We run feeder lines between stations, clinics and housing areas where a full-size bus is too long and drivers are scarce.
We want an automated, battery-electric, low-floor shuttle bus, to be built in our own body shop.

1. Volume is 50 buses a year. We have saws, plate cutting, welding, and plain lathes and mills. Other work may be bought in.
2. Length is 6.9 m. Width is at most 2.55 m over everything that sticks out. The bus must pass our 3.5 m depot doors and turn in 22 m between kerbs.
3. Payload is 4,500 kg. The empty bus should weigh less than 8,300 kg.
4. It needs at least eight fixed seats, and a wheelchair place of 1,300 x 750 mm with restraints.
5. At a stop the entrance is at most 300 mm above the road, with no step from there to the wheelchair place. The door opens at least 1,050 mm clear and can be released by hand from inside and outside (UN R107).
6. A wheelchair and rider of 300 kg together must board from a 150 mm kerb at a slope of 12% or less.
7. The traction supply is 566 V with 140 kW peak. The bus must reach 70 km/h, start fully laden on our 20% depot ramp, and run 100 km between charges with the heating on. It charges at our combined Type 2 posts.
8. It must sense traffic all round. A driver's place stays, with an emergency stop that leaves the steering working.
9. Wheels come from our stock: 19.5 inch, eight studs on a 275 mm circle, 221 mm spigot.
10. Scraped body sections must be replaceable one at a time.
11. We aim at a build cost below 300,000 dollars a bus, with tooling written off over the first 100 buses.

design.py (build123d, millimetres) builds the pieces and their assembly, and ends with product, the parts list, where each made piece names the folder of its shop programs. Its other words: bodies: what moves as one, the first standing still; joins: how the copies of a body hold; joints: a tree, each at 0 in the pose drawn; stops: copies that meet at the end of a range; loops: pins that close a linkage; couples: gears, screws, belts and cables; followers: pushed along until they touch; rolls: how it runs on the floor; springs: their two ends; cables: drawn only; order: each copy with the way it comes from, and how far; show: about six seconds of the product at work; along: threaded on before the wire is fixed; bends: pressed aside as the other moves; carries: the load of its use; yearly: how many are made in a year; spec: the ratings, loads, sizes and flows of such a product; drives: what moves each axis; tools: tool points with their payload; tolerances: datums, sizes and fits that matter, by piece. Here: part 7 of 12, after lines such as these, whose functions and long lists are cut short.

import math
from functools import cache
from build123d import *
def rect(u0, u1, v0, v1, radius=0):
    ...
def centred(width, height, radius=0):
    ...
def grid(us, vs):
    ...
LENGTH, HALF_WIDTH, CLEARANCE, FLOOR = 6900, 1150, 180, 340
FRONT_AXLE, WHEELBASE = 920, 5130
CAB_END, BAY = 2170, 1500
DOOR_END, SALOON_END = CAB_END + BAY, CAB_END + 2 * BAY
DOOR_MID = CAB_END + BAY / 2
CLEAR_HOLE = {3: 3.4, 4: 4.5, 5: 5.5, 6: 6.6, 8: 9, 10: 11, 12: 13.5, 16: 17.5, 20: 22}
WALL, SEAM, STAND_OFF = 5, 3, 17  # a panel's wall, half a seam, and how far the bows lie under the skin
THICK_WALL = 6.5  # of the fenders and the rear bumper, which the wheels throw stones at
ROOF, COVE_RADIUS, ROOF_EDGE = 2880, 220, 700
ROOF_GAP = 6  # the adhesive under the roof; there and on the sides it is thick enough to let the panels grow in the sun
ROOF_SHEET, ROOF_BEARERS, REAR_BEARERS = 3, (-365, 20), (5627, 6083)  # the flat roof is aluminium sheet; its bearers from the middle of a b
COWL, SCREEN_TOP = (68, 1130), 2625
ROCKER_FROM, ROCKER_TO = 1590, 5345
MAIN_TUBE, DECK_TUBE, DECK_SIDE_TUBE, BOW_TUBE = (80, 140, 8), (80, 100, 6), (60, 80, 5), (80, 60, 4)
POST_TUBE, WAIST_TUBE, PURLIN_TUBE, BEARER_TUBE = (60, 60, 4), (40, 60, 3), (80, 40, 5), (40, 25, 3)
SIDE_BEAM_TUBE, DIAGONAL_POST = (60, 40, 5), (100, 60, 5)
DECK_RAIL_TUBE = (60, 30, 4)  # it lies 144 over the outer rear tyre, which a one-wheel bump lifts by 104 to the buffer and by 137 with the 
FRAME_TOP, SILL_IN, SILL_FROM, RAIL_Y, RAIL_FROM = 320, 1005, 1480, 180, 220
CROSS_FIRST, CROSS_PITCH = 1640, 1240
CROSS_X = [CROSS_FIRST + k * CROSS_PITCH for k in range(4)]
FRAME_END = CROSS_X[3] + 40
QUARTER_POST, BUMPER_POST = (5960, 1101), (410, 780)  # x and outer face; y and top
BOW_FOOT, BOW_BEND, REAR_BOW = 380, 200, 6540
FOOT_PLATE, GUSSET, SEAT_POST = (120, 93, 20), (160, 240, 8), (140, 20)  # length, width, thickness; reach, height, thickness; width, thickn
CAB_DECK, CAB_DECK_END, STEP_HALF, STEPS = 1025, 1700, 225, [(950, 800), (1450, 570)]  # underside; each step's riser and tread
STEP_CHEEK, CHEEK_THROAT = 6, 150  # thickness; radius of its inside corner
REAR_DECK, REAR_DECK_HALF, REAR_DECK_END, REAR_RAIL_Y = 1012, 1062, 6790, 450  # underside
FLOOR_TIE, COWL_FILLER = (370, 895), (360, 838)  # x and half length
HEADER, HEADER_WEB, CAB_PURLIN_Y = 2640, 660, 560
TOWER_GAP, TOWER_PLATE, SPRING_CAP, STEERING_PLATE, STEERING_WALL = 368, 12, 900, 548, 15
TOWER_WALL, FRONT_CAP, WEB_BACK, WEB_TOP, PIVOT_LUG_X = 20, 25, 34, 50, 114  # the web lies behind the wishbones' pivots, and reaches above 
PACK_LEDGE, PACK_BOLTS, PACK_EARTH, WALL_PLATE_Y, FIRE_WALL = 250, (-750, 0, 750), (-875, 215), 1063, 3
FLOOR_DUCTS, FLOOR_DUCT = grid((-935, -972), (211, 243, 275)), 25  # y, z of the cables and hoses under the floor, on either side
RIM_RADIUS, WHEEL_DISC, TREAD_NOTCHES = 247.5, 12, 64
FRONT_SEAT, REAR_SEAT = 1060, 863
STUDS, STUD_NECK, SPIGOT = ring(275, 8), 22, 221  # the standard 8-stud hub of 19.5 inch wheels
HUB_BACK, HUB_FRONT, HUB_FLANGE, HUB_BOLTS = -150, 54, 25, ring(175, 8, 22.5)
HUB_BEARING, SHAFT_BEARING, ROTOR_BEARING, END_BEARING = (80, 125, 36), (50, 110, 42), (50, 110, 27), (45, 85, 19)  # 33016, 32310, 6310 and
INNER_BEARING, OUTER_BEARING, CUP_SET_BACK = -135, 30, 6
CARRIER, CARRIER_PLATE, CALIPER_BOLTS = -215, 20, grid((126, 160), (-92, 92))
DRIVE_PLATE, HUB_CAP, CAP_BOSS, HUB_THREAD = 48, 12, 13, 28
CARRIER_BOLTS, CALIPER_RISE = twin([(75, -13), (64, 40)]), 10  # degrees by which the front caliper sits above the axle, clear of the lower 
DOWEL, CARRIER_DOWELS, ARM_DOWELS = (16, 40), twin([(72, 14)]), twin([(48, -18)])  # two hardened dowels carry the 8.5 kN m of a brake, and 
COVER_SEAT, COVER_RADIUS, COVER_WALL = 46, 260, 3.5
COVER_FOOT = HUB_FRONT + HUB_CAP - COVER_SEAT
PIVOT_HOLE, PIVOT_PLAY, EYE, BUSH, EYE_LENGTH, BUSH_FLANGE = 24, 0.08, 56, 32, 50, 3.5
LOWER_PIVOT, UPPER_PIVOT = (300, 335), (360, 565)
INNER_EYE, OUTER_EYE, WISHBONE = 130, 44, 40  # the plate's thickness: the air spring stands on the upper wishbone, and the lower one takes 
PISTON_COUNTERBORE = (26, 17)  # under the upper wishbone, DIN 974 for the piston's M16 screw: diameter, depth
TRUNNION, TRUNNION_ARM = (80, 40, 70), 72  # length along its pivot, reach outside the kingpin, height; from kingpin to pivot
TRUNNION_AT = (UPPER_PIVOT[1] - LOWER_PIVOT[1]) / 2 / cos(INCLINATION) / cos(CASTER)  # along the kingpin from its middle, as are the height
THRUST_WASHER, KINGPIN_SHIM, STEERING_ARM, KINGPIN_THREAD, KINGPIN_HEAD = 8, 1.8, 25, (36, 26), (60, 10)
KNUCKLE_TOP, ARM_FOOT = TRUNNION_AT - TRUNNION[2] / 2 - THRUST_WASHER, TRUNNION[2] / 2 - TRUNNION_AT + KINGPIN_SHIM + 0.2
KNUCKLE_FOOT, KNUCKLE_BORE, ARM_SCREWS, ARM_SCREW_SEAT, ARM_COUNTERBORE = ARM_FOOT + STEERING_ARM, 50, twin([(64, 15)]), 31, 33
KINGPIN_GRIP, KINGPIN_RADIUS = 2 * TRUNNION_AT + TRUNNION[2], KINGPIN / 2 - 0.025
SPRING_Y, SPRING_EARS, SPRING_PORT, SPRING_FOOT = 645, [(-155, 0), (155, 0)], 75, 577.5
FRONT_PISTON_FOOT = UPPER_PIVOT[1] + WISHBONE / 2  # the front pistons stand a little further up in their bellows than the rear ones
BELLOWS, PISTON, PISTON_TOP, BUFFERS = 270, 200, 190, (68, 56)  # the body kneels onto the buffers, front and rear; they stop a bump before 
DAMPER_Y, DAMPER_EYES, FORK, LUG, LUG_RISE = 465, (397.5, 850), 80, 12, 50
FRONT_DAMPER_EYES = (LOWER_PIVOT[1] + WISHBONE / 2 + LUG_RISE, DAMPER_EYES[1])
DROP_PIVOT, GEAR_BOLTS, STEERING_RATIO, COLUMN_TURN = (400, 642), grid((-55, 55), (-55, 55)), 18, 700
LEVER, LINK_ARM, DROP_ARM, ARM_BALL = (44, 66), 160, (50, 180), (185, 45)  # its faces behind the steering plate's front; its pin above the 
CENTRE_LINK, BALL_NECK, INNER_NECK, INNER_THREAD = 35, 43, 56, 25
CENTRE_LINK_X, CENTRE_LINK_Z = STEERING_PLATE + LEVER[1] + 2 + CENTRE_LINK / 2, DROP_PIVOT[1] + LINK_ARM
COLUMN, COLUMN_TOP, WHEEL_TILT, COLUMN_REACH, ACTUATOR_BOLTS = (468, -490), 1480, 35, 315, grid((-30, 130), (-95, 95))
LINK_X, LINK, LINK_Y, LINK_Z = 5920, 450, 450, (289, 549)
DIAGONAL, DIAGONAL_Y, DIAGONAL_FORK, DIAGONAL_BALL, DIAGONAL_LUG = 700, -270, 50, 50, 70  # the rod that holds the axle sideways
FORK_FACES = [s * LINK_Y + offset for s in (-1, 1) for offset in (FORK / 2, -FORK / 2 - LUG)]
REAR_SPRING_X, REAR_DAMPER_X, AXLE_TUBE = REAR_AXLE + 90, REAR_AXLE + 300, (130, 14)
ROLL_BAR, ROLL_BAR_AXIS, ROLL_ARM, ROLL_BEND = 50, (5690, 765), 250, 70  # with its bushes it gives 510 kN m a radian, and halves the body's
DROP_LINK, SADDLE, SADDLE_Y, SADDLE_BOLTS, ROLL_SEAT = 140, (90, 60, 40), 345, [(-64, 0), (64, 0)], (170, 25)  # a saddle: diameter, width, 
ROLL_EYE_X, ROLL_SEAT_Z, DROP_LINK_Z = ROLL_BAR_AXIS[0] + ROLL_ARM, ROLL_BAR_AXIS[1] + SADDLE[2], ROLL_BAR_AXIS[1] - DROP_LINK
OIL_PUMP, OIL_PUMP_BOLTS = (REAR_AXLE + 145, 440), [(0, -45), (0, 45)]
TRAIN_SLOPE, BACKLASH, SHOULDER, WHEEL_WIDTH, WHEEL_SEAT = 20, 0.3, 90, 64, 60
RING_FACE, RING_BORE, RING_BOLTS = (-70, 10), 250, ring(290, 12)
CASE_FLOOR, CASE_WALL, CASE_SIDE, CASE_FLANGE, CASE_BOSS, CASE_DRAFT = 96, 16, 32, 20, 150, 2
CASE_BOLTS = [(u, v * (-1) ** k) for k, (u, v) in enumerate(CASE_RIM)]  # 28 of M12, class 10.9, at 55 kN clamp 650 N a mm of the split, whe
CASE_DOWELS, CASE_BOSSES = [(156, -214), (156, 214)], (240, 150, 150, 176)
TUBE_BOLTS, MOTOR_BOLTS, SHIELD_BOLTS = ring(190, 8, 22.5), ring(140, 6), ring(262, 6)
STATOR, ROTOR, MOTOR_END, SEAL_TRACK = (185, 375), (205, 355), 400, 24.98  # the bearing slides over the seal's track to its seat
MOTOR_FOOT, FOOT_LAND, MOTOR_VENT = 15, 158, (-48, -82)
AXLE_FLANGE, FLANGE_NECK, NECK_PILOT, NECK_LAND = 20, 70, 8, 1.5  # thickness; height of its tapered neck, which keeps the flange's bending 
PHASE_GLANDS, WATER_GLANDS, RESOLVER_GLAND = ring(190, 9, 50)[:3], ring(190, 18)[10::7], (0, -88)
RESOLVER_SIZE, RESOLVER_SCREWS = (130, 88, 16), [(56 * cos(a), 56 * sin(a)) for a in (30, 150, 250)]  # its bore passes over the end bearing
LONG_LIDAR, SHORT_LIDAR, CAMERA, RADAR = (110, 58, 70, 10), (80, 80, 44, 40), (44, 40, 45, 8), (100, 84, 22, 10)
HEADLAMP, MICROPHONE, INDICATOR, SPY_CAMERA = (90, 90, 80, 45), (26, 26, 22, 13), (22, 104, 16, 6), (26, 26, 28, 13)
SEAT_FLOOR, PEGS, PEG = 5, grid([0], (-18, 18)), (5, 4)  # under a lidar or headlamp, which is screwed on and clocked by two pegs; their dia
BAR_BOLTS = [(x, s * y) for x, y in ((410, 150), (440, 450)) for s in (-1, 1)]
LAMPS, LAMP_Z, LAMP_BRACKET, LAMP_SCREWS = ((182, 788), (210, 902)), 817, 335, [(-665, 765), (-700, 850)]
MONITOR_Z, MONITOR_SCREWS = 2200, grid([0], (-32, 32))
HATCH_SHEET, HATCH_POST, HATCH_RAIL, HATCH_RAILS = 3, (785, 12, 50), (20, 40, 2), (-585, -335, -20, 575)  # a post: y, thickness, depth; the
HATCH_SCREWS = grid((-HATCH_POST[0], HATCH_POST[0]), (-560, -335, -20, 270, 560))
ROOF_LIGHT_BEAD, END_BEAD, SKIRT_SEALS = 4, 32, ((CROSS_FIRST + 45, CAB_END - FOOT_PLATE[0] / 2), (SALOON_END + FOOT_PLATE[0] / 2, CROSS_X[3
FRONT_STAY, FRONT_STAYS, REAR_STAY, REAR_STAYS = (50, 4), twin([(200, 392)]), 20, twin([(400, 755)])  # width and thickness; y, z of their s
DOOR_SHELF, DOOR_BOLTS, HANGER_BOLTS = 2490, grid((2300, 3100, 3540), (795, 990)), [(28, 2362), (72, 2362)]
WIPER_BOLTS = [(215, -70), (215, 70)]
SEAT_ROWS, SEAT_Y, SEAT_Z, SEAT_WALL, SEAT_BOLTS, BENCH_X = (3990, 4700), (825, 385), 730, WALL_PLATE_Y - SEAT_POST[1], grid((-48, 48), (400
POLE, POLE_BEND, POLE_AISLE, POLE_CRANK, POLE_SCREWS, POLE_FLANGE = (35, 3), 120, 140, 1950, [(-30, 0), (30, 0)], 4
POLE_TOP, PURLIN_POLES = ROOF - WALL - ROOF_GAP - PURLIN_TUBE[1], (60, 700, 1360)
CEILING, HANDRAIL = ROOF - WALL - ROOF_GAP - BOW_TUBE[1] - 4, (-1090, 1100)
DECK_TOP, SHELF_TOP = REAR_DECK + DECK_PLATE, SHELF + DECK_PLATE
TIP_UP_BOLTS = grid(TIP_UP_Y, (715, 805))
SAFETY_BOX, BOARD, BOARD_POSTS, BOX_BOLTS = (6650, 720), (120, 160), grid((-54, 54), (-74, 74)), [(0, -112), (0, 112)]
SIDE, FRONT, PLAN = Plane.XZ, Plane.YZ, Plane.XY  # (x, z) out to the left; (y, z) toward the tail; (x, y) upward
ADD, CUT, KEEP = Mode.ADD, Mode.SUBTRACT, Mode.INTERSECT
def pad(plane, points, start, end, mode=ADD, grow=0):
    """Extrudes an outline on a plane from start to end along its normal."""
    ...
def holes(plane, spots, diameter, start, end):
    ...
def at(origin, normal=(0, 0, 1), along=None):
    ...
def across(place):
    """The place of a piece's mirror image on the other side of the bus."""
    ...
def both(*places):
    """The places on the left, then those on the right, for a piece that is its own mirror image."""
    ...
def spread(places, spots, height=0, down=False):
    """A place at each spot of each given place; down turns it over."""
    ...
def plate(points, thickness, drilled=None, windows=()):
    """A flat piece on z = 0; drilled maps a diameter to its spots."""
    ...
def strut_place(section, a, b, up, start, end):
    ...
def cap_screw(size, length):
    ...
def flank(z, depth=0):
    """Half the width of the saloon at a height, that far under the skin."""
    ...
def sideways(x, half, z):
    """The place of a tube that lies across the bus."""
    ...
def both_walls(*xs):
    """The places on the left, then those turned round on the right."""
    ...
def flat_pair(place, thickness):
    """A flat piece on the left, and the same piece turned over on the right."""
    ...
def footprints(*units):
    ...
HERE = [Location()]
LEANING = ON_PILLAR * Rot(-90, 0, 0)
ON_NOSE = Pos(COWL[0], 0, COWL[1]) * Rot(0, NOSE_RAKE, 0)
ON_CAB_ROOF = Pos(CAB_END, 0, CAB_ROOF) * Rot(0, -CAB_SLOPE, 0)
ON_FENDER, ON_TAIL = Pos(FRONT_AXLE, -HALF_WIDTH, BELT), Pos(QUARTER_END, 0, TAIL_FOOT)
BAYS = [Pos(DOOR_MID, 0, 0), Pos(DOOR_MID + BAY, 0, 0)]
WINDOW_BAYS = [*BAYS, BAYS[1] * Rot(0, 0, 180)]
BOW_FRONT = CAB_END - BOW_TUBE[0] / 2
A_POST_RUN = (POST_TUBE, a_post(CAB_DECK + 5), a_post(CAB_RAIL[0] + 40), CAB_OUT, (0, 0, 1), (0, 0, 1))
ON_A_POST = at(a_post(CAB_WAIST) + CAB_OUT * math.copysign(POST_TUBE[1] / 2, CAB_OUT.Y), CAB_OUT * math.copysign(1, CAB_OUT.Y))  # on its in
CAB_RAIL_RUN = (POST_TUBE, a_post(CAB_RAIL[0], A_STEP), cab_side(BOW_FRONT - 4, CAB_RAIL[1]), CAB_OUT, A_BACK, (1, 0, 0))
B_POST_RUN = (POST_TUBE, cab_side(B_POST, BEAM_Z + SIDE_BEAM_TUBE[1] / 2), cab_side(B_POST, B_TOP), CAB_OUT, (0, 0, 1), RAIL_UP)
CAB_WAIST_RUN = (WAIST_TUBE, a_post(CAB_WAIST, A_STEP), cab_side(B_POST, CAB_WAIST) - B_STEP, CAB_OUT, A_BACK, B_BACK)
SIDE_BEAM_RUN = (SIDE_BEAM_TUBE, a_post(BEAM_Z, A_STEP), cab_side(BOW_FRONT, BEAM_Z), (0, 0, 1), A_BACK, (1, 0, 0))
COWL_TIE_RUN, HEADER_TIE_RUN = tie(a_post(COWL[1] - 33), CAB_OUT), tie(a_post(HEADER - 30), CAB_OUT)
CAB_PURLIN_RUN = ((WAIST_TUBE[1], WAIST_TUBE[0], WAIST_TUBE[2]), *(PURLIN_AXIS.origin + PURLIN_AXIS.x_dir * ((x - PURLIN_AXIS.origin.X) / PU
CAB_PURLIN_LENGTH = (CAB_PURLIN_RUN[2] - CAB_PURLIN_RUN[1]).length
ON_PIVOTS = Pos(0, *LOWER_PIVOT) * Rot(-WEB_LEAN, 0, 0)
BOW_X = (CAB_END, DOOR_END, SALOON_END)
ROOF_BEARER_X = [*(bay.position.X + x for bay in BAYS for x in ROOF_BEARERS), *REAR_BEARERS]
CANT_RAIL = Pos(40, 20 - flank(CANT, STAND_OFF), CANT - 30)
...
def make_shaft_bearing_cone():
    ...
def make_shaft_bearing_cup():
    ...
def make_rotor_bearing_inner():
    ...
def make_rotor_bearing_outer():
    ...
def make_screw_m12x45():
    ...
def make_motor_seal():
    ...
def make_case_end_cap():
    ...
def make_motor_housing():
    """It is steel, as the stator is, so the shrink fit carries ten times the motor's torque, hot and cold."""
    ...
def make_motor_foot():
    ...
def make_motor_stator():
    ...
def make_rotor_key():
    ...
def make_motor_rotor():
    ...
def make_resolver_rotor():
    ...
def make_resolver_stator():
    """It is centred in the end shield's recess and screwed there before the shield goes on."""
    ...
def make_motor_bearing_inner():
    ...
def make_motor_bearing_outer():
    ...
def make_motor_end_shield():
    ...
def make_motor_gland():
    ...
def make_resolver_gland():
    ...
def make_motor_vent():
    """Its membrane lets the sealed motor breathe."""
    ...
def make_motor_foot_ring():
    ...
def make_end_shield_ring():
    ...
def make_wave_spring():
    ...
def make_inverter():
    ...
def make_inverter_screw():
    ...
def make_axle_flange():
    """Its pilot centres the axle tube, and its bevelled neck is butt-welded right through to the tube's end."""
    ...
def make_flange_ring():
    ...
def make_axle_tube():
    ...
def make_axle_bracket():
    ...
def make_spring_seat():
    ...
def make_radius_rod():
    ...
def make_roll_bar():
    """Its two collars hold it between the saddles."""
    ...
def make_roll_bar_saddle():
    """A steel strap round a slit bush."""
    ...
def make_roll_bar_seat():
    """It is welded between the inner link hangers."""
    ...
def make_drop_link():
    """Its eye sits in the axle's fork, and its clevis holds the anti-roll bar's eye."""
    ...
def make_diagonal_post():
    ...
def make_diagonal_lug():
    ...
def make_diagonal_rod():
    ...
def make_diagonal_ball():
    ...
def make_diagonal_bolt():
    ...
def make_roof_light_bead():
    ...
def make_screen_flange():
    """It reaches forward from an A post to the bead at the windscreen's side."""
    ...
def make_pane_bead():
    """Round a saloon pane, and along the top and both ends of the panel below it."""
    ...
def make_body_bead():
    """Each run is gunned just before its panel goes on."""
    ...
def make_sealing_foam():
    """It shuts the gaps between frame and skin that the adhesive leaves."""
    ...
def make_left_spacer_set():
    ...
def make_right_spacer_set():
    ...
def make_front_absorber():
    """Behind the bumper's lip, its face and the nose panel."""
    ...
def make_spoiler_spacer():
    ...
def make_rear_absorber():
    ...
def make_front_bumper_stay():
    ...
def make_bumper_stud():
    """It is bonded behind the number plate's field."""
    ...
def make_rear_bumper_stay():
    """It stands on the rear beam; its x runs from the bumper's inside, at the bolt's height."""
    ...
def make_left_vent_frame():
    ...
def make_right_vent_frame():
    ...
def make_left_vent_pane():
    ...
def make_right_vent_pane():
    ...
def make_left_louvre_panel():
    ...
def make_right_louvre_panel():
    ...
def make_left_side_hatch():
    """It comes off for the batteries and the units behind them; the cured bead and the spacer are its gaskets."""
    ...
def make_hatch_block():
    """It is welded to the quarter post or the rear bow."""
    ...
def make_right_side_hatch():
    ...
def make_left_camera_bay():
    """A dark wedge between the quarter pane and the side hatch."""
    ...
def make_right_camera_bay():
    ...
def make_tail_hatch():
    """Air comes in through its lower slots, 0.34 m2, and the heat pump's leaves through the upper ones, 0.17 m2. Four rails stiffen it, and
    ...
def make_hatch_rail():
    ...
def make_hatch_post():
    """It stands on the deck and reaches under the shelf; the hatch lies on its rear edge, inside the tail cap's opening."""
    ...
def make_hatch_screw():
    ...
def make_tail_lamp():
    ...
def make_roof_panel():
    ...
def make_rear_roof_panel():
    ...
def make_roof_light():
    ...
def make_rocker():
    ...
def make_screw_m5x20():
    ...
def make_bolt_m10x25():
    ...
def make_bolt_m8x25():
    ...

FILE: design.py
def make_stop_board():
    return plate(centred(*BOARD), 1.6, {3.2: BOARD_POSTS})


def make_board_screw():
    return cap_screw(3, 8)


def make_controller_cover():
    with BuildPart() as part:
        pad(PLAN, centred(60, 250, 8), 0, 3)
        pad(PLAN, centred(150, 190, 8), 0, 48)
        pad(PLAN, centred(150, 190, 8), 0, 45, CUT, -3)
        holes(PLAN, BOX_BOLTS, CLEAR_HOLE[8], 0, 3)
        for y in range(-60, 61, 30):
            pad(FRONT, rect(y - 5, y + 5, -6, 20, 5), -80, -60, CUT)
    return part.part


# Where each standard bolt goes
EQUIPMENT_BOLTS = [
    *spread(HERE, footprints(*LOWER_UNITS), DECK_TOP + 6), *spread(HERE, footprints(*UPPER_UNITS), SHELF_TOP + 6), *FRONT_FEET, *spread([ON_SAFETY_BOX], BOX_BOLTS, 6),  # units on deck, shelf and tray
    *spread(HERE, DOOR_BOLTS, DOOR_SHELF - 8, True),  # door drive
    *spread(HERE, BENCH_BOLTS, DECK_TOP + 6),  # bench
]
SMALL_UNIT_BOLTS = [
    *spread([ON_DECK], [(0, -52), (0, 52)], 88),  # steering column
    *spread(HERE, WIPER_BOLTS, COWL[1] + SEAM),  # wiper motor
    *spread([ON_OIL_PUMP], OIL_PUMP_BOLTS, 8),  # oil pump
]
BOLTS_M8X25 = [
    *spread(HERE, CAB_FEET, CAB_DECK + 11), *spread([ON_DECK], ACTUATOR_BOLTS, 10),  # units on the cab deck
    *REAR_BUMPER_BOLTS,  # rear bumper
]
NUTS_M8 = [
    *spread(HERE, ACTUATOR_FEET + CAB_FEET, CAB_DECK, True),  # units on the cab deck
    *spread(BUMPER_STUDS, MIDDLE, 2 + FRONT_STAY[1]),  # front bumper
]
BOLTS_M10X25 = [
    *[place * at((x, 8 - SEAT_WALL, z), (0, 1, 0)) for place in SEAT_SUPPORTS for x, z in SEAT_BOLTS],  # seats
    *spread(HERE, BAR_BOLTS, HEADER, True),  # front sensor bar
    *spread([FRONT.offset(CROSS_FIRST + 31).location], TIP_UP_BOLTS),  # tip-up seat
]
BOLTS_M12X30 = [
    *spread(PACKS, PACK_HOLES, PACK_LEDGE - 12, True),  # battery packs
    *[at((DOOR_MID + s * x, 1050, z), (0, -1, 0)) for s in (-1, 1) for x, z in HANGER_BOLTS],  # door leaves
]
BOLTS_M16X35 = [
    *spread(SPRINGS[2:], MIDDLE, SPRING_FOOT - LUG, True),  # rear air springs' pistons
    *spread(FRONT_ENDS, HUB_BOLTS, HUB_FRONT + HUB_CAP),  # front hub caps
    *spread([seat * FRONT.location for seat in (GEAR_SEAT, IDLER_SEAT)], GEAR_BOLTS, STEERING_WALL),  # steering gear and idler, class 10.9
    *spread(SADDLES, SADDLE_BOLTS, SADDLE[2] - 10, True),  # anti-roll bar's saddles
]
BOLTS_M20X45 = [
    *both(*spread(FRONT_CARRIERS[:1], CARRIER_BOLTS, CARRIER_PLATE)),  # front brake carriers
    *spread(INNER_BALLS, MIDDLE, LEVER[0] - LEVER[1] - INNER_NECK, True),  # inner ball studs
]
SCREWS_M5X12 = [
    *spread(SHORT_LIDARS, MIDDLE, -SHORT_LIDAR[2] - SEAT_FLOOR, True), *spread(RADAR_BRACKETS, [(0, 290)], 0, True), *spread(both(*HEADLAMPS), MIDDLE, -HEADLAMP[2] - SEAT_FLOOR, True), *spread(both(MONITOR), MONITOR_SCREWS, 5),  # sensors, headlamps and monitors
    *spread([Pos(*spot, POLE_TOP - POLE_FLANGE) for spot in POLE_HEADS], POLE_SCREWS, 0, True),  # poles' heads
]
TAPPING_SCREWS = [
    *both(*(at((LAMP_BRACKET + 5, y, z), (1, 0, 0)) for y, z in LAMP_SCREWS)),  # lamp housings
    *spread([Pos(*spot, FLOOR + POLE_FLANGE) for spot in POLE_FEET], POLE_SCREWS),  # poles' feet
]


def copies(piece, places):
    return [place * piece for place in places]


if __name__ == "__main__":
    assembly = Compound(children=[
        *copies(make_side_panel(), WINDOW_BAYS),  # Side panel
        ON_FENDER * make_left_fender(),  # Left fender-1
        across(ON_FENDER) * make_right_fender(),  # Right fender-1
        LEANING * make_left_pillar_foot(),  # Left pillar foot-1
        across(LEANING) * make_right_pillar_foot(),  # Right pillar foot-1
        LEANING * make_left_pillar_cover(),  # Left pillar cover-1
        across(LEANING) * make_right_pillar_cover(),  # Right pillar cover-1
        Location() * make_left_cab_fairing(),  # Left cab fairing-1
        Location() * make_right_cab_fairing(),  # Right cab fairing-1
        ON_CAB_ROOF * make_cab_roof(),  # Cab roof-1
        Location() * make_left_spoiler(),  # Left spoiler-1
        Location() * make_right_spoiler(),  # Right spoiler-1
        *copies(make_cove(), WINDOW_BAYS[1:]),  # Cove
        BAYS[0] * make_left_front_cove(),  # Left front cove-1
        across(BAYS[0]) * make_right_front_cove(),  # Right front cove-1
        Location() * make_left_rear_cove(),  # Left rear cove-1
        Location() * make_right_rear_cove(),  # Right rear cove-1
        Location() * make_rear_roof(),  # Rear roof-1
        Location() * make_left_quarter_panel(),  # Left quarter panel-1
        Location() * make_right_quarter_panel(),  # Right quarter panel-1
        ON_TAIL * make_tail_cap(),  # Tail cap-1
        ON_TAIL * make_rear_bumper(),  # Rear bumper-1
        ON_NOSE * make_nose_panel(),  # Nose panel-1
        Location() * make_front_bumper(),  # Front bumper-1
        Location() * make_windscreen(),  # Windscreen-1
        *copies(make_saloon_pane(), WINDOW_BAYS),  # Saloon pane
        Location() * make_left_quarter_pane(),  # Left quarter pane-1
        Location() * make_right_quarter_pane(),  # Right quarter pane-1
        Location() * make_left_cab_pane(),  # Left cab pane-1
        Location() * make_right_cab_pane(),  # Right cab pane-1
        Location() * make_left_pillar_pane(),  # Left pillar pane-1
        Location() * make_right_pillar_pane(),  # Right pillar pane-1
        *copies(make_sill(), both(Pos(SILL_FROM, -SILL_IN - 40, FRAME_TOP - 70))),  # Sill
        *copies(make_cross_member(), [sideways(x, SILL_IN, FRAME_TOP - 70) for x in CROSS_X]),  # Cross member
        *copies(make_floor_duct_bush(), [at((x + MAIN_TUBE[0] / 2, s * y, z), (1, 0, 0)) for x in CROSS_X for s in (1, -1) for y, z in FLOOR_DUCTS]),  # Floor duct bush
        *copies(make_pack_ledge(), LEDGES),  # Pack ledge
        *copies(make_fire_wall(), spread(PACKS, MIDDLE, FRAME_TOP - BEARER_TUBE[1] - FIRE_WALL)),  # Fire wall
        *copies(make_floor_bearer(), [Pos(x + 40, y, FRAME_TOP - 12.5) for x, y in grid(CROSS_X[:3], (-400, 60, 540))]),  # Floor bearer
        *copies(make_front_rail(), both(Pos(RAIL_FROM, -RAIL_Y, FRAME_TOP - 70))),  # Front rail
        *copies(make_bumper_beam(), [sideways(RAIL_FROM - 40, 560, FRAME_TOP - 52), sideways(REAR_DECK_END + 45, 560, 680)]),  # Bumper beam
        *copies(make_tower_plate(), [FRONT.offset(FRONT_AXLE + x).location for x in (-TOWER_GAP / 2 - TOWER_WALL, TOWER_GAP / 2)]),  # Tower plate
        *copies(make_tower_web(), [corner * ON_PIVOTS * Rot(-90, 0, 0) * Pos(0, 0, -WEB_BACK - TOWER_WALL) for corner in CORNERS]),  # Tower web
        *copies(make_pivot_lug(), [corner * ON_PIVOTS * FRONT.offset(x).location for corner in CORNERS for x in (PIVOT_LUG_X, -PIVOT_LUG_X - LUG)]),  # Pivot lug
        *copies(make_front_spring_cap(), [corner * Pos(0, SPRING_Y, SPRING_CAP) for corner in CORNERS]),  # Front spring cap
        FRONT.offset(STEERING_PLATE).location * make_steering_plate(),  # Steering plate-1
        *copies(make_splash_wall(), [FRONT.offset(SILL_FROM - 4).location, Pos(SILL_FROM, 0, 0) * Rot(0, 0, 180) * FRONT.location]),  # Splash wall
        *copies(make_foot_plate(), spread(both_walls(*BOW_X), MIDDLE, FRAME_TOP)),  # Foot plate

        *copies(make_bow_foot(), [Pos(x, 0, 0) * Rot(0, 0, turn) * at((0, -flank(BOW_FOOT, STAND_OFF + 30), FRAME_TOP + FOOT_PLATE[2]), (0, -1, 0), (0, 0, 1)) for turn in (0, 180) for x in BOW_X]),  # Bow foot
        *copies(make_bow(), [Pos(x, 0, 0) * Rot(0, 0, turn) for turn in (0, 180) for x in BOW_X]),  # Bow
        *copies(make_wall_rail(), [*both(*(Pos(x, 0, 0) * CANT_RAIL for x in BOW_X[:2])), Pos(CAB_END, 0, 0) * WAIST_RAIL, *both(Pos(DOOR_END, 0, 0) * WAIST_RAIL)]),  # Wall rail
        *copies(make_wall_plate(), [at((x + 40, y, FRAME_TOP), (0, -1, 0)) for x, y in ((CAB_END, -WALL_PLATE_Y), (DOOR_END, -WALL_PLATE_Y), (DOOR_END, WALL_PLATE_Y + 3))]),  # Wall plate
        at((CAB_END + BOW_TUBE[0] / 2, *HANDRAIL), (1, 0, 0)) * make_handrail(),  # Handrail-1
        *copies(make_roof_bearer(), [sideways(x, ROOF_EDGE - PURLIN_TUBE[0] / 2, ROOF - WALL - ROOF_GAP - BEARER_TUBE[1] / 2) for x in ROOF_BEARER_X]),  # Roof bearer
        *copies(make_purlin(), both(*(Pos(x, 0, 0) * PURLIN for x in BOW_X[:2]))),  # Purlin
        *copies(make_link_hanger(), [SIDE.offset(y).location for y in FORK_FACES]),  # Link hanger
        *copies(make_deck_cross_tube(), [sideways(x, REAR_DECK_HALF, REAR_DECK - 50) for x in (CROSS_X[3], REAR_BOW)]),  # Deck cross tube
        *copies(make_deck_side_rail(), both(Pos(SALOON_END + 40, -REAR_DECK_HALF - 30, REAR_DECK - DECK_RAIL_TUBE[1] / 2))),  # Deck side rail
        *copies(make_rear_rail(), both(Pos(FRAME_END, -REAR_RAIL_Y, REAR_DECK - 50))),  # Rear rail
        *copies(make_rear_spring_cap(), both(Pos(REAR_SPRING_X, -LINK_Y, SPRING_CAP))),  # Rear spring cap
        FRONT.offset(CROSS_X[3] - 25).location * make_heel_wall(),  # Heel wall-1
        *copies(make_rear_splash_wall(), flat_pair(FRONT.offset(REAR_BOW - 2).location, 4)),  # Rear splash wall
        *copies(make_rear_bow(), [Pos(REAR_BOW, 0, 0) * Rot(0, 0, turn) for turn in (0, 180)]),  # Rear bow
        *copies(make_bow_gusset(), [place for x in (-BOW_TUBE[0] / 2 - GUSSET[2], BOW_TUBE[0] / 2) for place in flat_pair(FRONT.offset(REAR_BOW + x).location, GUSSET[2])]),  # Bow gusset
        *copies(make_rear_cant_rail(), both(Pos(SALOON_END, 0, 0) * CANT_RAIL)),  # Rear cant rail
        *copies(make_rear_purlin(), both(Pos(SALOON_END, 0, 0) * PURLIN)),  # Rear purlin
        *copies(make_quarter_post(), both(at((QUARTER_POST[0], WAIST_TUBE[0] / 2 - QUARTER_POST[1], REAR_DECK), (1, 0, 0), (0, 0, 1)))),  # Quarter post
        *copies(make_bumper_post(), both(at((RAIL_FROM - 40, -BUMPER_POST[0], FRAME_TOP - 2), (0, 1, 0), (0, 0, 1)))),  # Bumper post
        *copies(make_bumper_hanger(), [SIDE.offset(y).location for y in (520, -530)]),  # Bumper hanger
        strut_place(*SIDE_BEAM_RUN) * make_left_side_beam(),  # Left side beam-1
        across(strut_place(*SIDE_BEAM_RUN)) * make_right_side_beam(),  # Right side beam-1
        sideways(*FLOOR_TIE, CAB_DECK - POST_TUBE[1] / 2) * make_floor_tie(),  # Floor tie-1
        FRONT.offset(COWL_FILLER[0]).location * make_cowl_filler(),  # Cowl filler-1
        Pos(0, -STEP_HALF, 0) * make_cab_steps(),  # Cab steps-1
        *copies(make_step_cheek(), [SIDE.offset(y).location for y in (STEP_HALF, -STEP_HALF - STEP_CHEEK)]),  # Step cheek
        Pos(0, 0, CAB_DECK) * make_cab_deck(),  # Cab deck-1
        strut_place(*A_POST_RUN) * make_left_a_post(),  # Left a post-1
        across(strut_place(*A_POST_RUN)) * make_right_a_post(),  # Right a post-1
        strut_place(*B_POST_RUN) * make_left_b_post(),  # Left b post-1
        across(strut_place(*B_POST_RUN)) * make_right_b_post(),  # Right b post-1
        FRONT.offset(BOW_FRONT - 4).location * make_roof_web(),  # Roof web-1
        strut_place(*CAB_RAIL_RUN) * make_left_cab_rail(),  # Left cab rail-1
        across(strut_place(*CAB_RAIL_RUN)) * make_right_cab_rail(),  # Right cab rail-1
        *copies(make_cab_waist(), [strut_place(*CAB_WAIST_RUN), across(strut_place(*CAB_WAIST_RUN)) * Rot(180, 0, 0)]),  # Cab waist
        strut_place(*COWL_TIE_RUN) * make_cowl_tie(),  # Cowl tie-1
        strut_place(*HEADER_TIE_RUN) * make_header_tie(),  # Header tie-1
        Pos(0, 0, COWL[1] - SEAM) * make_cowl_plate(),  # Cowl plate-1
        Pos(0, 0, HEADER) * make_header_plate(),  # Header plate-1
        FRONT.offset(HEADER_WEB - 4).location * make_header_web(),  # Header web-1
        *copies(make_cab_purlin(), [strut_place(*CAB_PURLIN_RUN), across(strut_place(*CAB_PURLIN_RUN)) * Pos(CAB_PURLIN_LENGTH, 0, 0) * Rot(0, 180, 0)]),  # Cab purlin
        *copies(make_spindle(), REAR_ENDS),  # Spindle
        *copies(make_carrier_plate(), spread(BRAKES[2:], MIDDLE, CARRIER)),  # Carrier plate
        *copies(make_front_carrier_plate(), FRONT_CARRIERS),  # Front carrier plate
        *copies(make_bolt_m20x45(), BOLTS_M20X45),  # Bolt M20x45
        *copies(make_hub(), REAR_ENDS),  # Hub
        *copies(make_front_hub(), FRONT_ENDS),  # Front hub
        *copies(make_front_cone_spacer(), spread(HUB_BACKS[:2], MIDDLE, INNER_BEARING + HUB_BEARING[2])),  # Front cone spacer
        *copies(make_rear_cone_spacer(), spread(REAR_ENDS, MIDDLE, INNER_BEARING + HUB_BEARING[2])),  # Rear cone spacer
        *copies(make_axle_bearing_cup(), [*HUB_BEARINGS, *spread(HALVES, MIDDLE, SHOULDER)]),  # Axle bearing cup
        *copies(make_axle_bearing_cone(), [*HUB_BEARINGS, *spread(HALVES, MIDDLE, SHOULDER)]),  # Axle bearing cone
        *copies(make_hub_seal(), spread(HUB_BACKS, MIDDLE, INNER_BEARING - 13)),  # Hub seal
        *copies(make_wheel_stud(), spread(WHEEL_ENDS, STUDS, -HUB_FLANGE, True)),  # Wheel stud
        *copies(make_brake_disc(), spread(HUB_BACKS, MIDDLE, HUB_BACK)),  # Brake disc
        *copies(make_screw_m16x40(), spread(HUB_BACKS, HUB_BOLTS, HUB_BACK - 12, True)),  # Screw M16x40
        *copies(make_hub_nut(), spread(WHEEL_ENDS, MIDDLE, OUTER_BEARING)),  # Hub nut
        *copies(make_front_caliper(), BRAKES[:2]),  # Front caliper
        *copies(make_rear_caliper(), BRAKES[2:]),  # Rear caliper
        *copies(make_screw_m16x40(), spread(BRAKES, CALIPER_BOLTS, CARRIER, True)),  # Screw M16x40
        *copies(make_half_shaft(), spread(REAR_ENDS, MIDDLE, 20 - REAR_SEAT)),  # Half shaft
        *copies(make_drive_plate(), spread(REAR_ENDS, MIDDLE, HUB_FRONT)),  # Drive plate
        *copies(make_hub_cap(), [*spread(FRONT_ENDS, MIDDLE, HUB_FRONT), *spread(REAR_ENDS, MIDDLE, HUB_FRONT + DRIVE_PLATE)]),  # Hub cap
        *copies(make_hub_ring(), [*spread(WHEEL_ENDS, MIDDLE, HUB_FRONT + RING_SEAT), *spread(REAR_ENDS, MIDDLE, HUB_FRONT + DRIVE_PLATE + RING_SEAT)]),  # Hub ring
        *copies(make_drive_plate_bolt(), spread(REAR_ENDS, HUB_BOLTS, HUB_FRONT + DRIVE_PLATE + HUB_CAP)),  # Drive plate bolt
        *copies(make_front_rim(), FRONT_ENDS),  # Front rim
        *copies(make_front_tyre(), FRONT_ENDS),  # Front tyre
        *copies(make_rear_rim(), REAR_WHEELS),  # Rear rim
        *copies(make_rear_tyre(), REAR_WHEELS),  # Rear tyre
        *copies(make_wheel_nut(), [*spread(FRONT_ENDS, STUDS, WHEEL_DISC), *spread(REAR_ENDS, STUDS, 2 * WHEEL_DISC)]),  # Wheel nut
        *copies(make_cover_post(), spread(REAR_ENDS, MIDDLE, HUB_FRONT + DRIVE_PLATE + HUB_CAP)),  # Cover post
        *copies(make_wheel_cover(), COVERS),  # Wheel cover
        *copies(make_cover_bolt(), spread(COVERS, MIDDLE, COVER_FOOT + COVER_WALL)),  # Cover bolt
        FRONT_ENDS[0] * make_left_knuckle(),  # Left knuckle-1
        FRONT_ENDS[1] * make_right_knuckle(),  # Right knuckle-1
        *copies(make_steering_arm(), flat_pair(KINGPINS[0] * Pos(0, 0, ARM_FOOT), STEERING_ARM)),  # Steering arm
        *copies(make_steering_arm_screw(), both(*spread(KINGPINS[:1], ARM_SCREWS, ARM_SCREW_SEAT))),  # Steering arm screw
        *copies(make_dowel(), both(*spread(FRONT_CARRIERS[:1], CARRIER_DOWELS), *spread(KINGPINS[:1], ARM_DOWELS, KNUCKLE_FOOT))),  # Dowel
        *copies(make_kingpin_bush(), [pin * Pos(0, 0, z) for pin in KINGPINS for z in (KNUCKLE_FOOT, KNUCKLE_TOP - 50)]),  # Kingpin bush
        *copies(make_left_trunnion(), TRUNNIONS[:2]),  # Left trunnion
        *copies(make_right_trunnion(), TRUNNIONS[2:]),  # Right trunnion
        *copies(make_thrust_washer(), spread(KINGPINS, MIDDLE, KNUCKLE_TOP)),  # Thrust washer
        *copies(make_kingpin_shim(), spread(KINGPINS, MIDDLE, TRUNNION[2] / 2 - TRUNNION_AT)),  # Kingpin shim
        *copies(make_kingpin(), spread(KINGPINS, MIDDLE, KINGPIN_GRIP / 2, True)),  # Kingpin
        *copies(make_kingpin_nut(), spread(KINGPINS, MIDDLE, -KINGPIN_GRIP / 2, True)),  # Kingpin nut
        *copies(make_kingpin_screw(), both(*(place * at((0, -KINGPIN_RADIUS - 20, 0), (0, -1, 0)) for place in TRUNNIONS[:2]))),  # Kingpin screw
        *copies(make_lower_wishbone(), spread(CORNERS, MIDDLE, LOWER_PIVOT[1] - WISHBONE / 2)),  # Lower wishbone
        *copies(make_upper_wishbone(), spread(CORNERS, MIDDLE, UPPER_PIVOT[1] - WISHBONE / 2)),  # Upper wishbone
        *copies(make_wishbone_eye(), spread(EYES, MIDDLE, -EYE_LENGTH)),  # Wishbone eye
        *copies(make_damper_lug(), [place * SIDE.offset(y).location * Pos(0, z, 0) * Rot(0, 0, turn) for places, z, turn in ((DAMPERS[:2], FRONT_DAMPER_EYES[0] - LUG_RISE, 0), (DAMPERS, SPRING_CAP, 180)) for place in places for y in (FORK / 2, -FORK / 2 - LUG)]),  # Damper lug
        *copies(make_wishbone_bush(), EYES),  # Wishbone bush
        *copies(make_inner_pivot_bolt(), INNER_PIVOTS),  # Inner pivot bolt
        *copies(make_pivot_nut(), [*spread(INNER_PIVOTS, MIDDLE, -SHORT_GRIP - 0.4, True), *spread(OUTER_PIVOTS, MIDDLE, -LONG_GRIP - 0.4, True), *spread(DAMPER_PIVOTS, MIDDLE, -FORK_GRIP - 0.4, True), *[at((CENTRE_LINK_X + CENTRE_LINK / 2 + 0.2, s * DROP_PIVOT[0], CENTRE_LINK_Z), (1, 0, 0)) for s in (-1, 1)], *spread(OUTER_BALLS, MIDDLE, -BALL_NECK - STEERING_ARM, True), *spread(LINK_PIVOTS, MIDDLE, -FORK_GRIP - 0.4, True), *spread(DIAGONAL_PIVOTS, MIDDLE, -DIAGONAL_GRIP - 0.4, True), *spread(ROLL_PIVOTS, MIDDLE, -FORK_GRIP - 0.4, True)]),  # Pivot nut
        *copies(make_outer_pivot_bolt(), OUTER_PIVOTS),  # Outer pivot bolt
        *copies(make_spring_plate(), spread(SPRINGS, MIDDLE, SPRING_CAP)),  # Spring plate
        *copies(make_spring_bellows(), spread(SPRINGS, MIDDLE, SPRING_FOOT)),  # Spring bellows
        *copies(make_spring_piston(), [*spread(SPRINGS[:2], MIDDLE, FRONT_PISTON_FOOT), *spread(SPRINGS[2:], MIDDLE, SPRING_FOOT)]),  # Spring piston
        *copies(make_front_spring_buffer(), spread(SPRINGS[:2], MIDDLE, FRONT_PISTON_FOOT + PISTON_TOP)),  # Front spring buffer
        *copies(make_rear_spring_buffer(), spread(SPRINGS[2:], MIDDLE, SPRING_FOOT + PISTON_TOP)),  # Rear spring buffer
        *copies(make_bolt_m10x25(), spread(SPRINGS, SPRING_EARS, SPRING_CAP - 6, True)),  # Bolt M10x25
        *copies(make_screw_m16x40(), spread(SPRINGS[:2], MIDDLE, FRONT_PISTON_FOOT - WISHBONE + PISTON_COUNTERBORE[1], True)),  # Screw M16x40
        *copies(make_bolt_m16x35(), BOLTS_M16X35),  # Bolt M16x35
        *copies(make_damper_tube(), spread(DAMPERS[:2], MIDDLE, FRONT_DAMPER_EYES[0])),  # Damper tube
        *copies(make_front_damper_rod(), spread(DAMPERS[:2], MIDDLE, FRONT_DAMPER_EYES[1], True)),  # Front damper rod
        *copies(make_rubber_bush(), [place * Pos(0, 0, z) for z in FRONT_DAMPER_EYES for place in DAMPERS[:2]]),  # Rubber bush
        *copies(make_damper_tube(), spread(DAMPERS[2:], MIDDLE, DAMPER_EYES[0])),  # Damper tube
        *copies(make_damper_rod(), spread(DAMPERS[2:], MIDDLE, DAMPER_EYES[1], True)),  # Damper rod
        *copies(make_rubber_bush(), [place * Pos(0, 0, z) for z in DAMPER_EYES for place in DAMPERS[2:]]),  # Rubber bush
        *copies(make_fork_bolt(), [*DAMPER_PIVOTS, *LINK_PIVOTS, *ROLL_PIVOTS]),  # Fork bolt
        GEAR_SEAT * make_steering_gear_case(),  # Steering gear case-1
        GEAR_SEAT * make_drop_arm(),  # Drop arm-1
        GEAR_SEAT * Pos(*WORM[0], 0) * make_steering_worm(),  # Steering worm-1
        IDLER_SEAT * make_idler_bracket(),  # Idler bracket-1
        IDLER_SEAT * make_idler_arm(),  # Idler arm-1
        Pos(CENTRE_LINK_X, 0, CENTRE_LINK_Z) * make_centre_link(),  # Centre link-1
        *copies(make_centre_link_bush(), [at((CENTRE_LINK_X - CENTRE_LINK / 2, s * DROP_PIVOT[0], CENTRE_LINK_Z), (1, 0, 0)) for s in (-1, 1)]),  # Centre link bush
        *copies(make_track_rod(), TRACK_RODS),  # Track rod
        *copies(make_ball_stud(), OUTER_BALLS),  # Ball stud
        *copies(make_inner_ball_stud(), INNER_BALLS),  # Inner ball stud
        ON_DECK * make_column_actuator(),  # Column actuator-1
        ON_DECK * make_actuator_rotor(),  # Actuator rotor-1
        Pos(*COLUMN, COLUMN_TOP) * make_column_housing(),  # Column housing-1
        Pos(*COLUMN, COLUMN_TOP) * make_column_shaft(),  # Column shaft-1

        WHEEL_AXIS * make_steering_wheel(),  # Steering wheel-1
        *copies(make_bolt_m8x25(), SMALL_UNIT_BOLTS),  # Bolt M8x25
        *copies(make_gear_case(), HALVES),  # Gear case
        TRAIN * make_case_cord(),  # Case cord-1
        OIL_LEVEL * make_oil_plug(),  # Oil plug-1
        OIL_FILLER * make_breather(),  # Breather-1
        *copies(make_oil_union(), [OIL_SUCTION, OIL_JET]),  # Oil union
        ON_OIL_PUMP * make_oil_pump(),  # Oil pump-1
        *copies(make_cage_shim(), spread(HALVES, MIDDLE, SHOULDER + HUB_BEARING[2])),  # Cage shim
        *copies(make_shaft_shim(), [*spread(SHAFT_BEARINGS, MIDDLE, SHAFT_BEARING[2]), *spread((MOTOR, INVERTER), MIDDLE, SHOULDER + ROTOR_BEARING[2])]),  # Shaft shim
        *copies(make_dowel(), spread([TRAIN], CASE_DOWELS)),  # Dowel
        SHAFTS[0] * make_differential_cage(),  # Differential cage-1
        *copies(make_side_gear(), spread(REAR_ENDS, MIDDLE, -REAR_SEAT)),  # Side gear
        SHAFTS[0] * Pos(0, 0, RING_FACE[0]) * make_ring_gear(),  # Ring gear-1
        *copies(make_ring_gear_bolt(), spread(SHAFTS[:1], RING_BOLTS, RING_FACE[1])),  # Ring gear bolt
        SHAFTS[1] * make_final_pinion_shaft(),  # Final pinion shaft-1
        SHAFTS[2] * make_middle_pinion_shaft(),  # Middle pinion shaft-1
        SHAFTS[3] * make_motor_shaft(),  # Motor shaft-1
        *copies(make_wheel_key(), [shaft * at((key[0], 0, key[1]), (1, 0, 0)) for shaft, key in zip(SHAFTS[1:], (FINAL_KEY, MIDDLE_KEY))]),  # Wheel key
        SHAFTS[1] * Pos(0, 0, SHOULDER - WHEEL_WIDTH) * make_second_wheel(),  # Second wheel-1
        SHAFTS[2] * Pos(0, 0, -SHOULDER) * make_first_wheel(),  # First wheel-1
        *copies(make_shaft_bearing_cone(), SHAFT_BEARINGS),  # Shaft bearing cone
        *copies(make_shaft_bearing_cup(), SHAFT_BEARINGS),  # Shaft bearing cup
        *copies(make_rotor_bearing_inner(), spread((MOTOR, INVERTER), MIDDLE, SHOULDER)),  # Rotor bearing inner
        *copies(make_rotor_bearing_outer(), spread((MOTOR, INVERTER), MIDDLE, SHOULDER)),  # Rotor bearing outer
        *copies(make_screw_m12x45(), spread(HALVES, CASE_BOLTS, CASE_FLANGE)),  # Screw M12x45
        MOTOR * Pos(0, 0, CASE_BOSS - 16) * make_motor_seal(),  # Motor seal-1
        INVERTER * Pos(0, 0, CASE_BOSS - 10) * make_case_end_cap(),  # Case end cap-1
        MOTOR * Pos(0, 0, CASE_BOSS) * make_motor_housing(),  # Motor housing-1
        MOTOR * Pos(0, 0, CASE_BOSS) * make_motor_foot(),  # Motor foot-1
        *copies(make_screw_m12x45(), spread([MOTOR], MOTOR_BOLTS, CASE_BOSS + MOTOR_FOOT + 3)),  # Screw M12x45
        MOTOR * Pos(0, 0, STATOR[0]) * make_motor_stator(),  # Motor stator-1
        SHAFTS[3] * at((ROTOR_KEY[0], 0, ROTOR_KEY[1]), (1, 0, 0)) * make_rotor_key(),  # Rotor key-1
        SHAFTS[3] * Pos(0, 0, -ROTOR[1]) * make_motor_rotor(),  # Motor rotor-1
        MOTOR * Pos(0, 0, ROTOR[1]) * make_resolver_rotor(),  # Resolver rotor-1
        MOTOR * Pos(0, 0, MOTOR_END - 36) * make_resolver_stator(),  # Resolver stator-1
        *copies(make_screw_m5x20(), spread([MOTOR], RESOLVER_SCREWS, MOTOR_END - 30, True)),  # Screw M5x20
        MOTOR * Pos(0, 0, MOTOR_END - 15) * make_motor_bearing_inner(),  # Motor bearing inner-1
        MOTOR * Pos(0, 0, MOTOR_END - 15) * make_motor_bearing_outer(),  # Motor bearing outer-1
        MOTOR * Pos(0, 0, MOTOR_END) * make_motor_end_shield(),  # Motor end shield-1
        *copies(make_bolt_m8x25(), spread([MOTOR], SHIELD_BOLTS, MOTOR_END + 16)),  # Bolt M8x25
        *copies(make_motor_gland(), spread([MOTOR], PHASE_GLANDS + WATER_GLANDS, MOTOR_END + 16)),  # Motor gland
        *copies(make_resolver_gland(), spread([MOTOR], [RESOLVER_GLAND], MOTOR_END + 16)),  # Resolver gland
        MOTOR * Pos(*MOTOR_VENT, MOTOR_END + 16) * make_motor_vent(),  # Motor vent-1
        MOTOR * Pos(0, 0, CASE_BOSS - RING_SEAT) * make_motor_foot_ring(),  # Motor foot ring-1
        MOTOR * Pos(0, 0, MOTOR_END + RING_SEAT) * make_end_shield_ring(),  # End shield ring-1
        MOTOR * Pos(0, 0, MOTOR_END + 4) * make_wave_spring(),  # Wave spring-1
        INVERTER * Pos(0, 0, CASE_BOSS) * make_inverter(),  # Inverter-1
        *copies(make_inverter_screw(), spread([INVERTER], MOTOR_BOLTS[::2], CASE_BOSS + 100)),  # Inverter screw
        *copies(make_axle_flange(), spread(HALVES, MIDDLE, CASE_BOSS)),  # Axle flange
        *copies(make_flange_ring(), spread(HALVES, MIDDLE, CASE_BOSS + RING_SEAT)),  # Flange ring
        *copies(make_axle_tube(), spread(HALVES, MIDDLE, CASE_BOSS + FLANGE_NECK)),  # Axle tube
        *copies(make_axle_bracket(), [SIDE.offset(y).location for y in FORK_FACES]),  # Axle bracket
        *copies(make_spring_seat(), spread(SPRINGS[2:], MIDDLE, SPRING_FOOT - LUG)),  # Spring seat
        *copies(make_screw_m16x40(), spread(HALVES, TUBE_BOLTS, CASE_BOSS + AXLE_FLANGE)),  # Screw M16x40
        *copies(make_radius_rod(), [Pos(LINK_X - LINK, y, z) * Rot(0, 90, 0) for y in (-LINK_Y, LINK_Y) for z in LINK_Z]),  # Radius rod
        *copies(make_rubber_bush(), [Pos(x, y, z) for y in (-LINK_Y, LINK_Y) for z in LINK_Z for x in (LINK_X - LINK, LINK_X)]),  # Rubber bush
        ON_ROLL_BAR * make_roll_bar(),  # Roll bar-1
        *copies(make_rubber_bush(), spread([ON_ROLL_BAR], grid([ROLL_ARM], (-LINK_Y, LINK_Y)))),  # Rubber bush
        *copies(make_roll_bar_saddle(), SADDLES),  # Roll bar saddle
        ON_ROLL_BAR * Pos(0, 0, SADDLE[2]) * make_roll_bar_seat(),  # Roll bar seat-1
        *copies(make_drop_link(), [Pos(ROLL_EYE_X, y, DROP_LINK_Z) for y in (-LINK_Y, LINK_Y)]),  # Drop link
        *copies(make_rubber_bush(), [Pos(ROLL_EYE_X, y, DROP_LINK_Z) for y in (-LINK_Y, LINK_Y)]),  # Rubber bush
        at((FRAME_END - DIAGONAL_POST[1] / 2, DIAGONAL_ENDS[0].Y, FRAME_TOP), (1, 0, 0), (0, 0, 1)) * make_diagonal_post(),  # Diagonal post-1
        *copies(make_diagonal_lug(), [Pos(end) * Rot(0, 0, turn) * Pos(0, 0, z) for end, turn in zip(DIAGONAL_ENDS, (0, 180)) for z in (DIAGONAL_FORK / 2, -DIAGONAL_GRIP / 2)]),  # Diagonal lug
        at(DIAGONAL_ENDS[0], (0, 0, 1), DIAGONAL_ENDS[1] - DIAGONAL_ENDS[0]) * make_diagonal_rod(),  # Diagonal rod-1
        *copies(make_diagonal_ball(), map(Pos, DIAGONAL_ENDS)),  # Diagonal ball
        *copies(make_diagonal_bolt(), DIAGONAL_PIVOTS),  # Diagonal bolt
        Location() * make_body_bead(),  # Body bead-1
        *copies(make_pane_bead(), WINDOW_BAYS),  # Pane bead
        *copies(make_roof_light_bead(), spread(BAYS, MIDDLE, ROOF)),  # Roof light bead
        Location() * make_sealing_foam(),  # Sealing foam-1
        *copies(make_screen_flange(), flat_pair(ON_A_POST, 3)),  # Screen flange
        Location() * make_left_spacer_set(),  # Left spacer set-1
        Location() * make_right_spacer_set(),  # Right spacer set-1
        Location() * make_spoiler_spacer(),  # Spoiler spacer-1
        Location() * make_front_absorber(),  # Front absorber-1
        Location() * make_rear_absorber(),  # Rear absorber-1
        *copies(make_front_bumper_stay(), [Pos(0, y - FRONT_STAY[0] / 2, 0) for y, _ in FRONT_STAYS]),  # Front bumper stay
        *copies(make_bumper_stud(), BUMPER_STUDS),  # Bumper stud
        *copies(make_rear_bumper_stay(), [at((bolt * Pos(0, 0, -THICK_WALL)).position + Vector(0, REAR_STAY / 2, 0), (0, -1, 0)) for bolt in REAR_BUMPER_BOLTS]),  # Rear bumper stay
        Location() * make_left_vent_frame(),  # Left vent frame-1
        Location() * make_right_vent_frame(),  # Right vent frame-1
        Location() * make_left_vent_pane(),  # Left vent pane-1
        Location() * make_right_vent_pane(),  # Right vent pane-1
        Location() * make_left_louvre_panel(),  # Left louvre panel-1
        Location() * make_right_louvre_panel(),  # Right louvre panel-1
        Location() * make_left_side_hatch(),  # Left side hatch-1
        Location() * make_right_side_hatch(),  # Right side hatch-1
        *copies(make_hatch_block(), HATCH_BLOCKS),  # Hatch block
        *copies(make_hatch_screw(), spread(HATCH_BLOCKS, MIDDLE, WALL)),  # Hatch screw
        Location() * make_left_camera_bay(),  # Left camera bay-1
        Location() * make_right_camera_bay(),  # Right camera bay-1
        ON_HATCH * make_tail_hatch(),  # Tail hatch-1
        *copies(make_hatch_rail(), spread([ON_HATCH], grid([20 - HATCH_POST[0]], HATCH_RAILS), -HATCH_RAIL[1] / 2)),  # Hatch rail
        *copies(make_hatch_post(), [SIDE.offset(s * HATCH_POST[0] - HATCH_POST[1] / 2).location for s in (1, -1)]),  # Hatch post
        *copies(make_hatch_screw(), spread([ON_HATCH], HATCH_SCREWS, HATCH_SHEET)),  # Hatch screw
        *copies(make_tail_lamp(), TAIL_LAMPS),  # Tail lamp
        *copies(make_roof_panel(), spread(BAYS, MIDDLE, ROOF - ROOF_SHEET)),  # Roof panel
        Pos(0, 0, ROOF - ROOF_SHEET) * make_rear_roof_panel(),  # Rear roof panel-1
        *copies(make_roof_light(), spread(BAYS, MIDDLE, ROOF + ROOF_LIGHT_BEAD)),  # Roof light
        *copies(make_rocker(), [Pos(ROCKER_FROM + 55, 0, 0), Pos(ROCKER_TO - 5, 0, 0) * Rot(0, 0, 180)]),  # Rocker
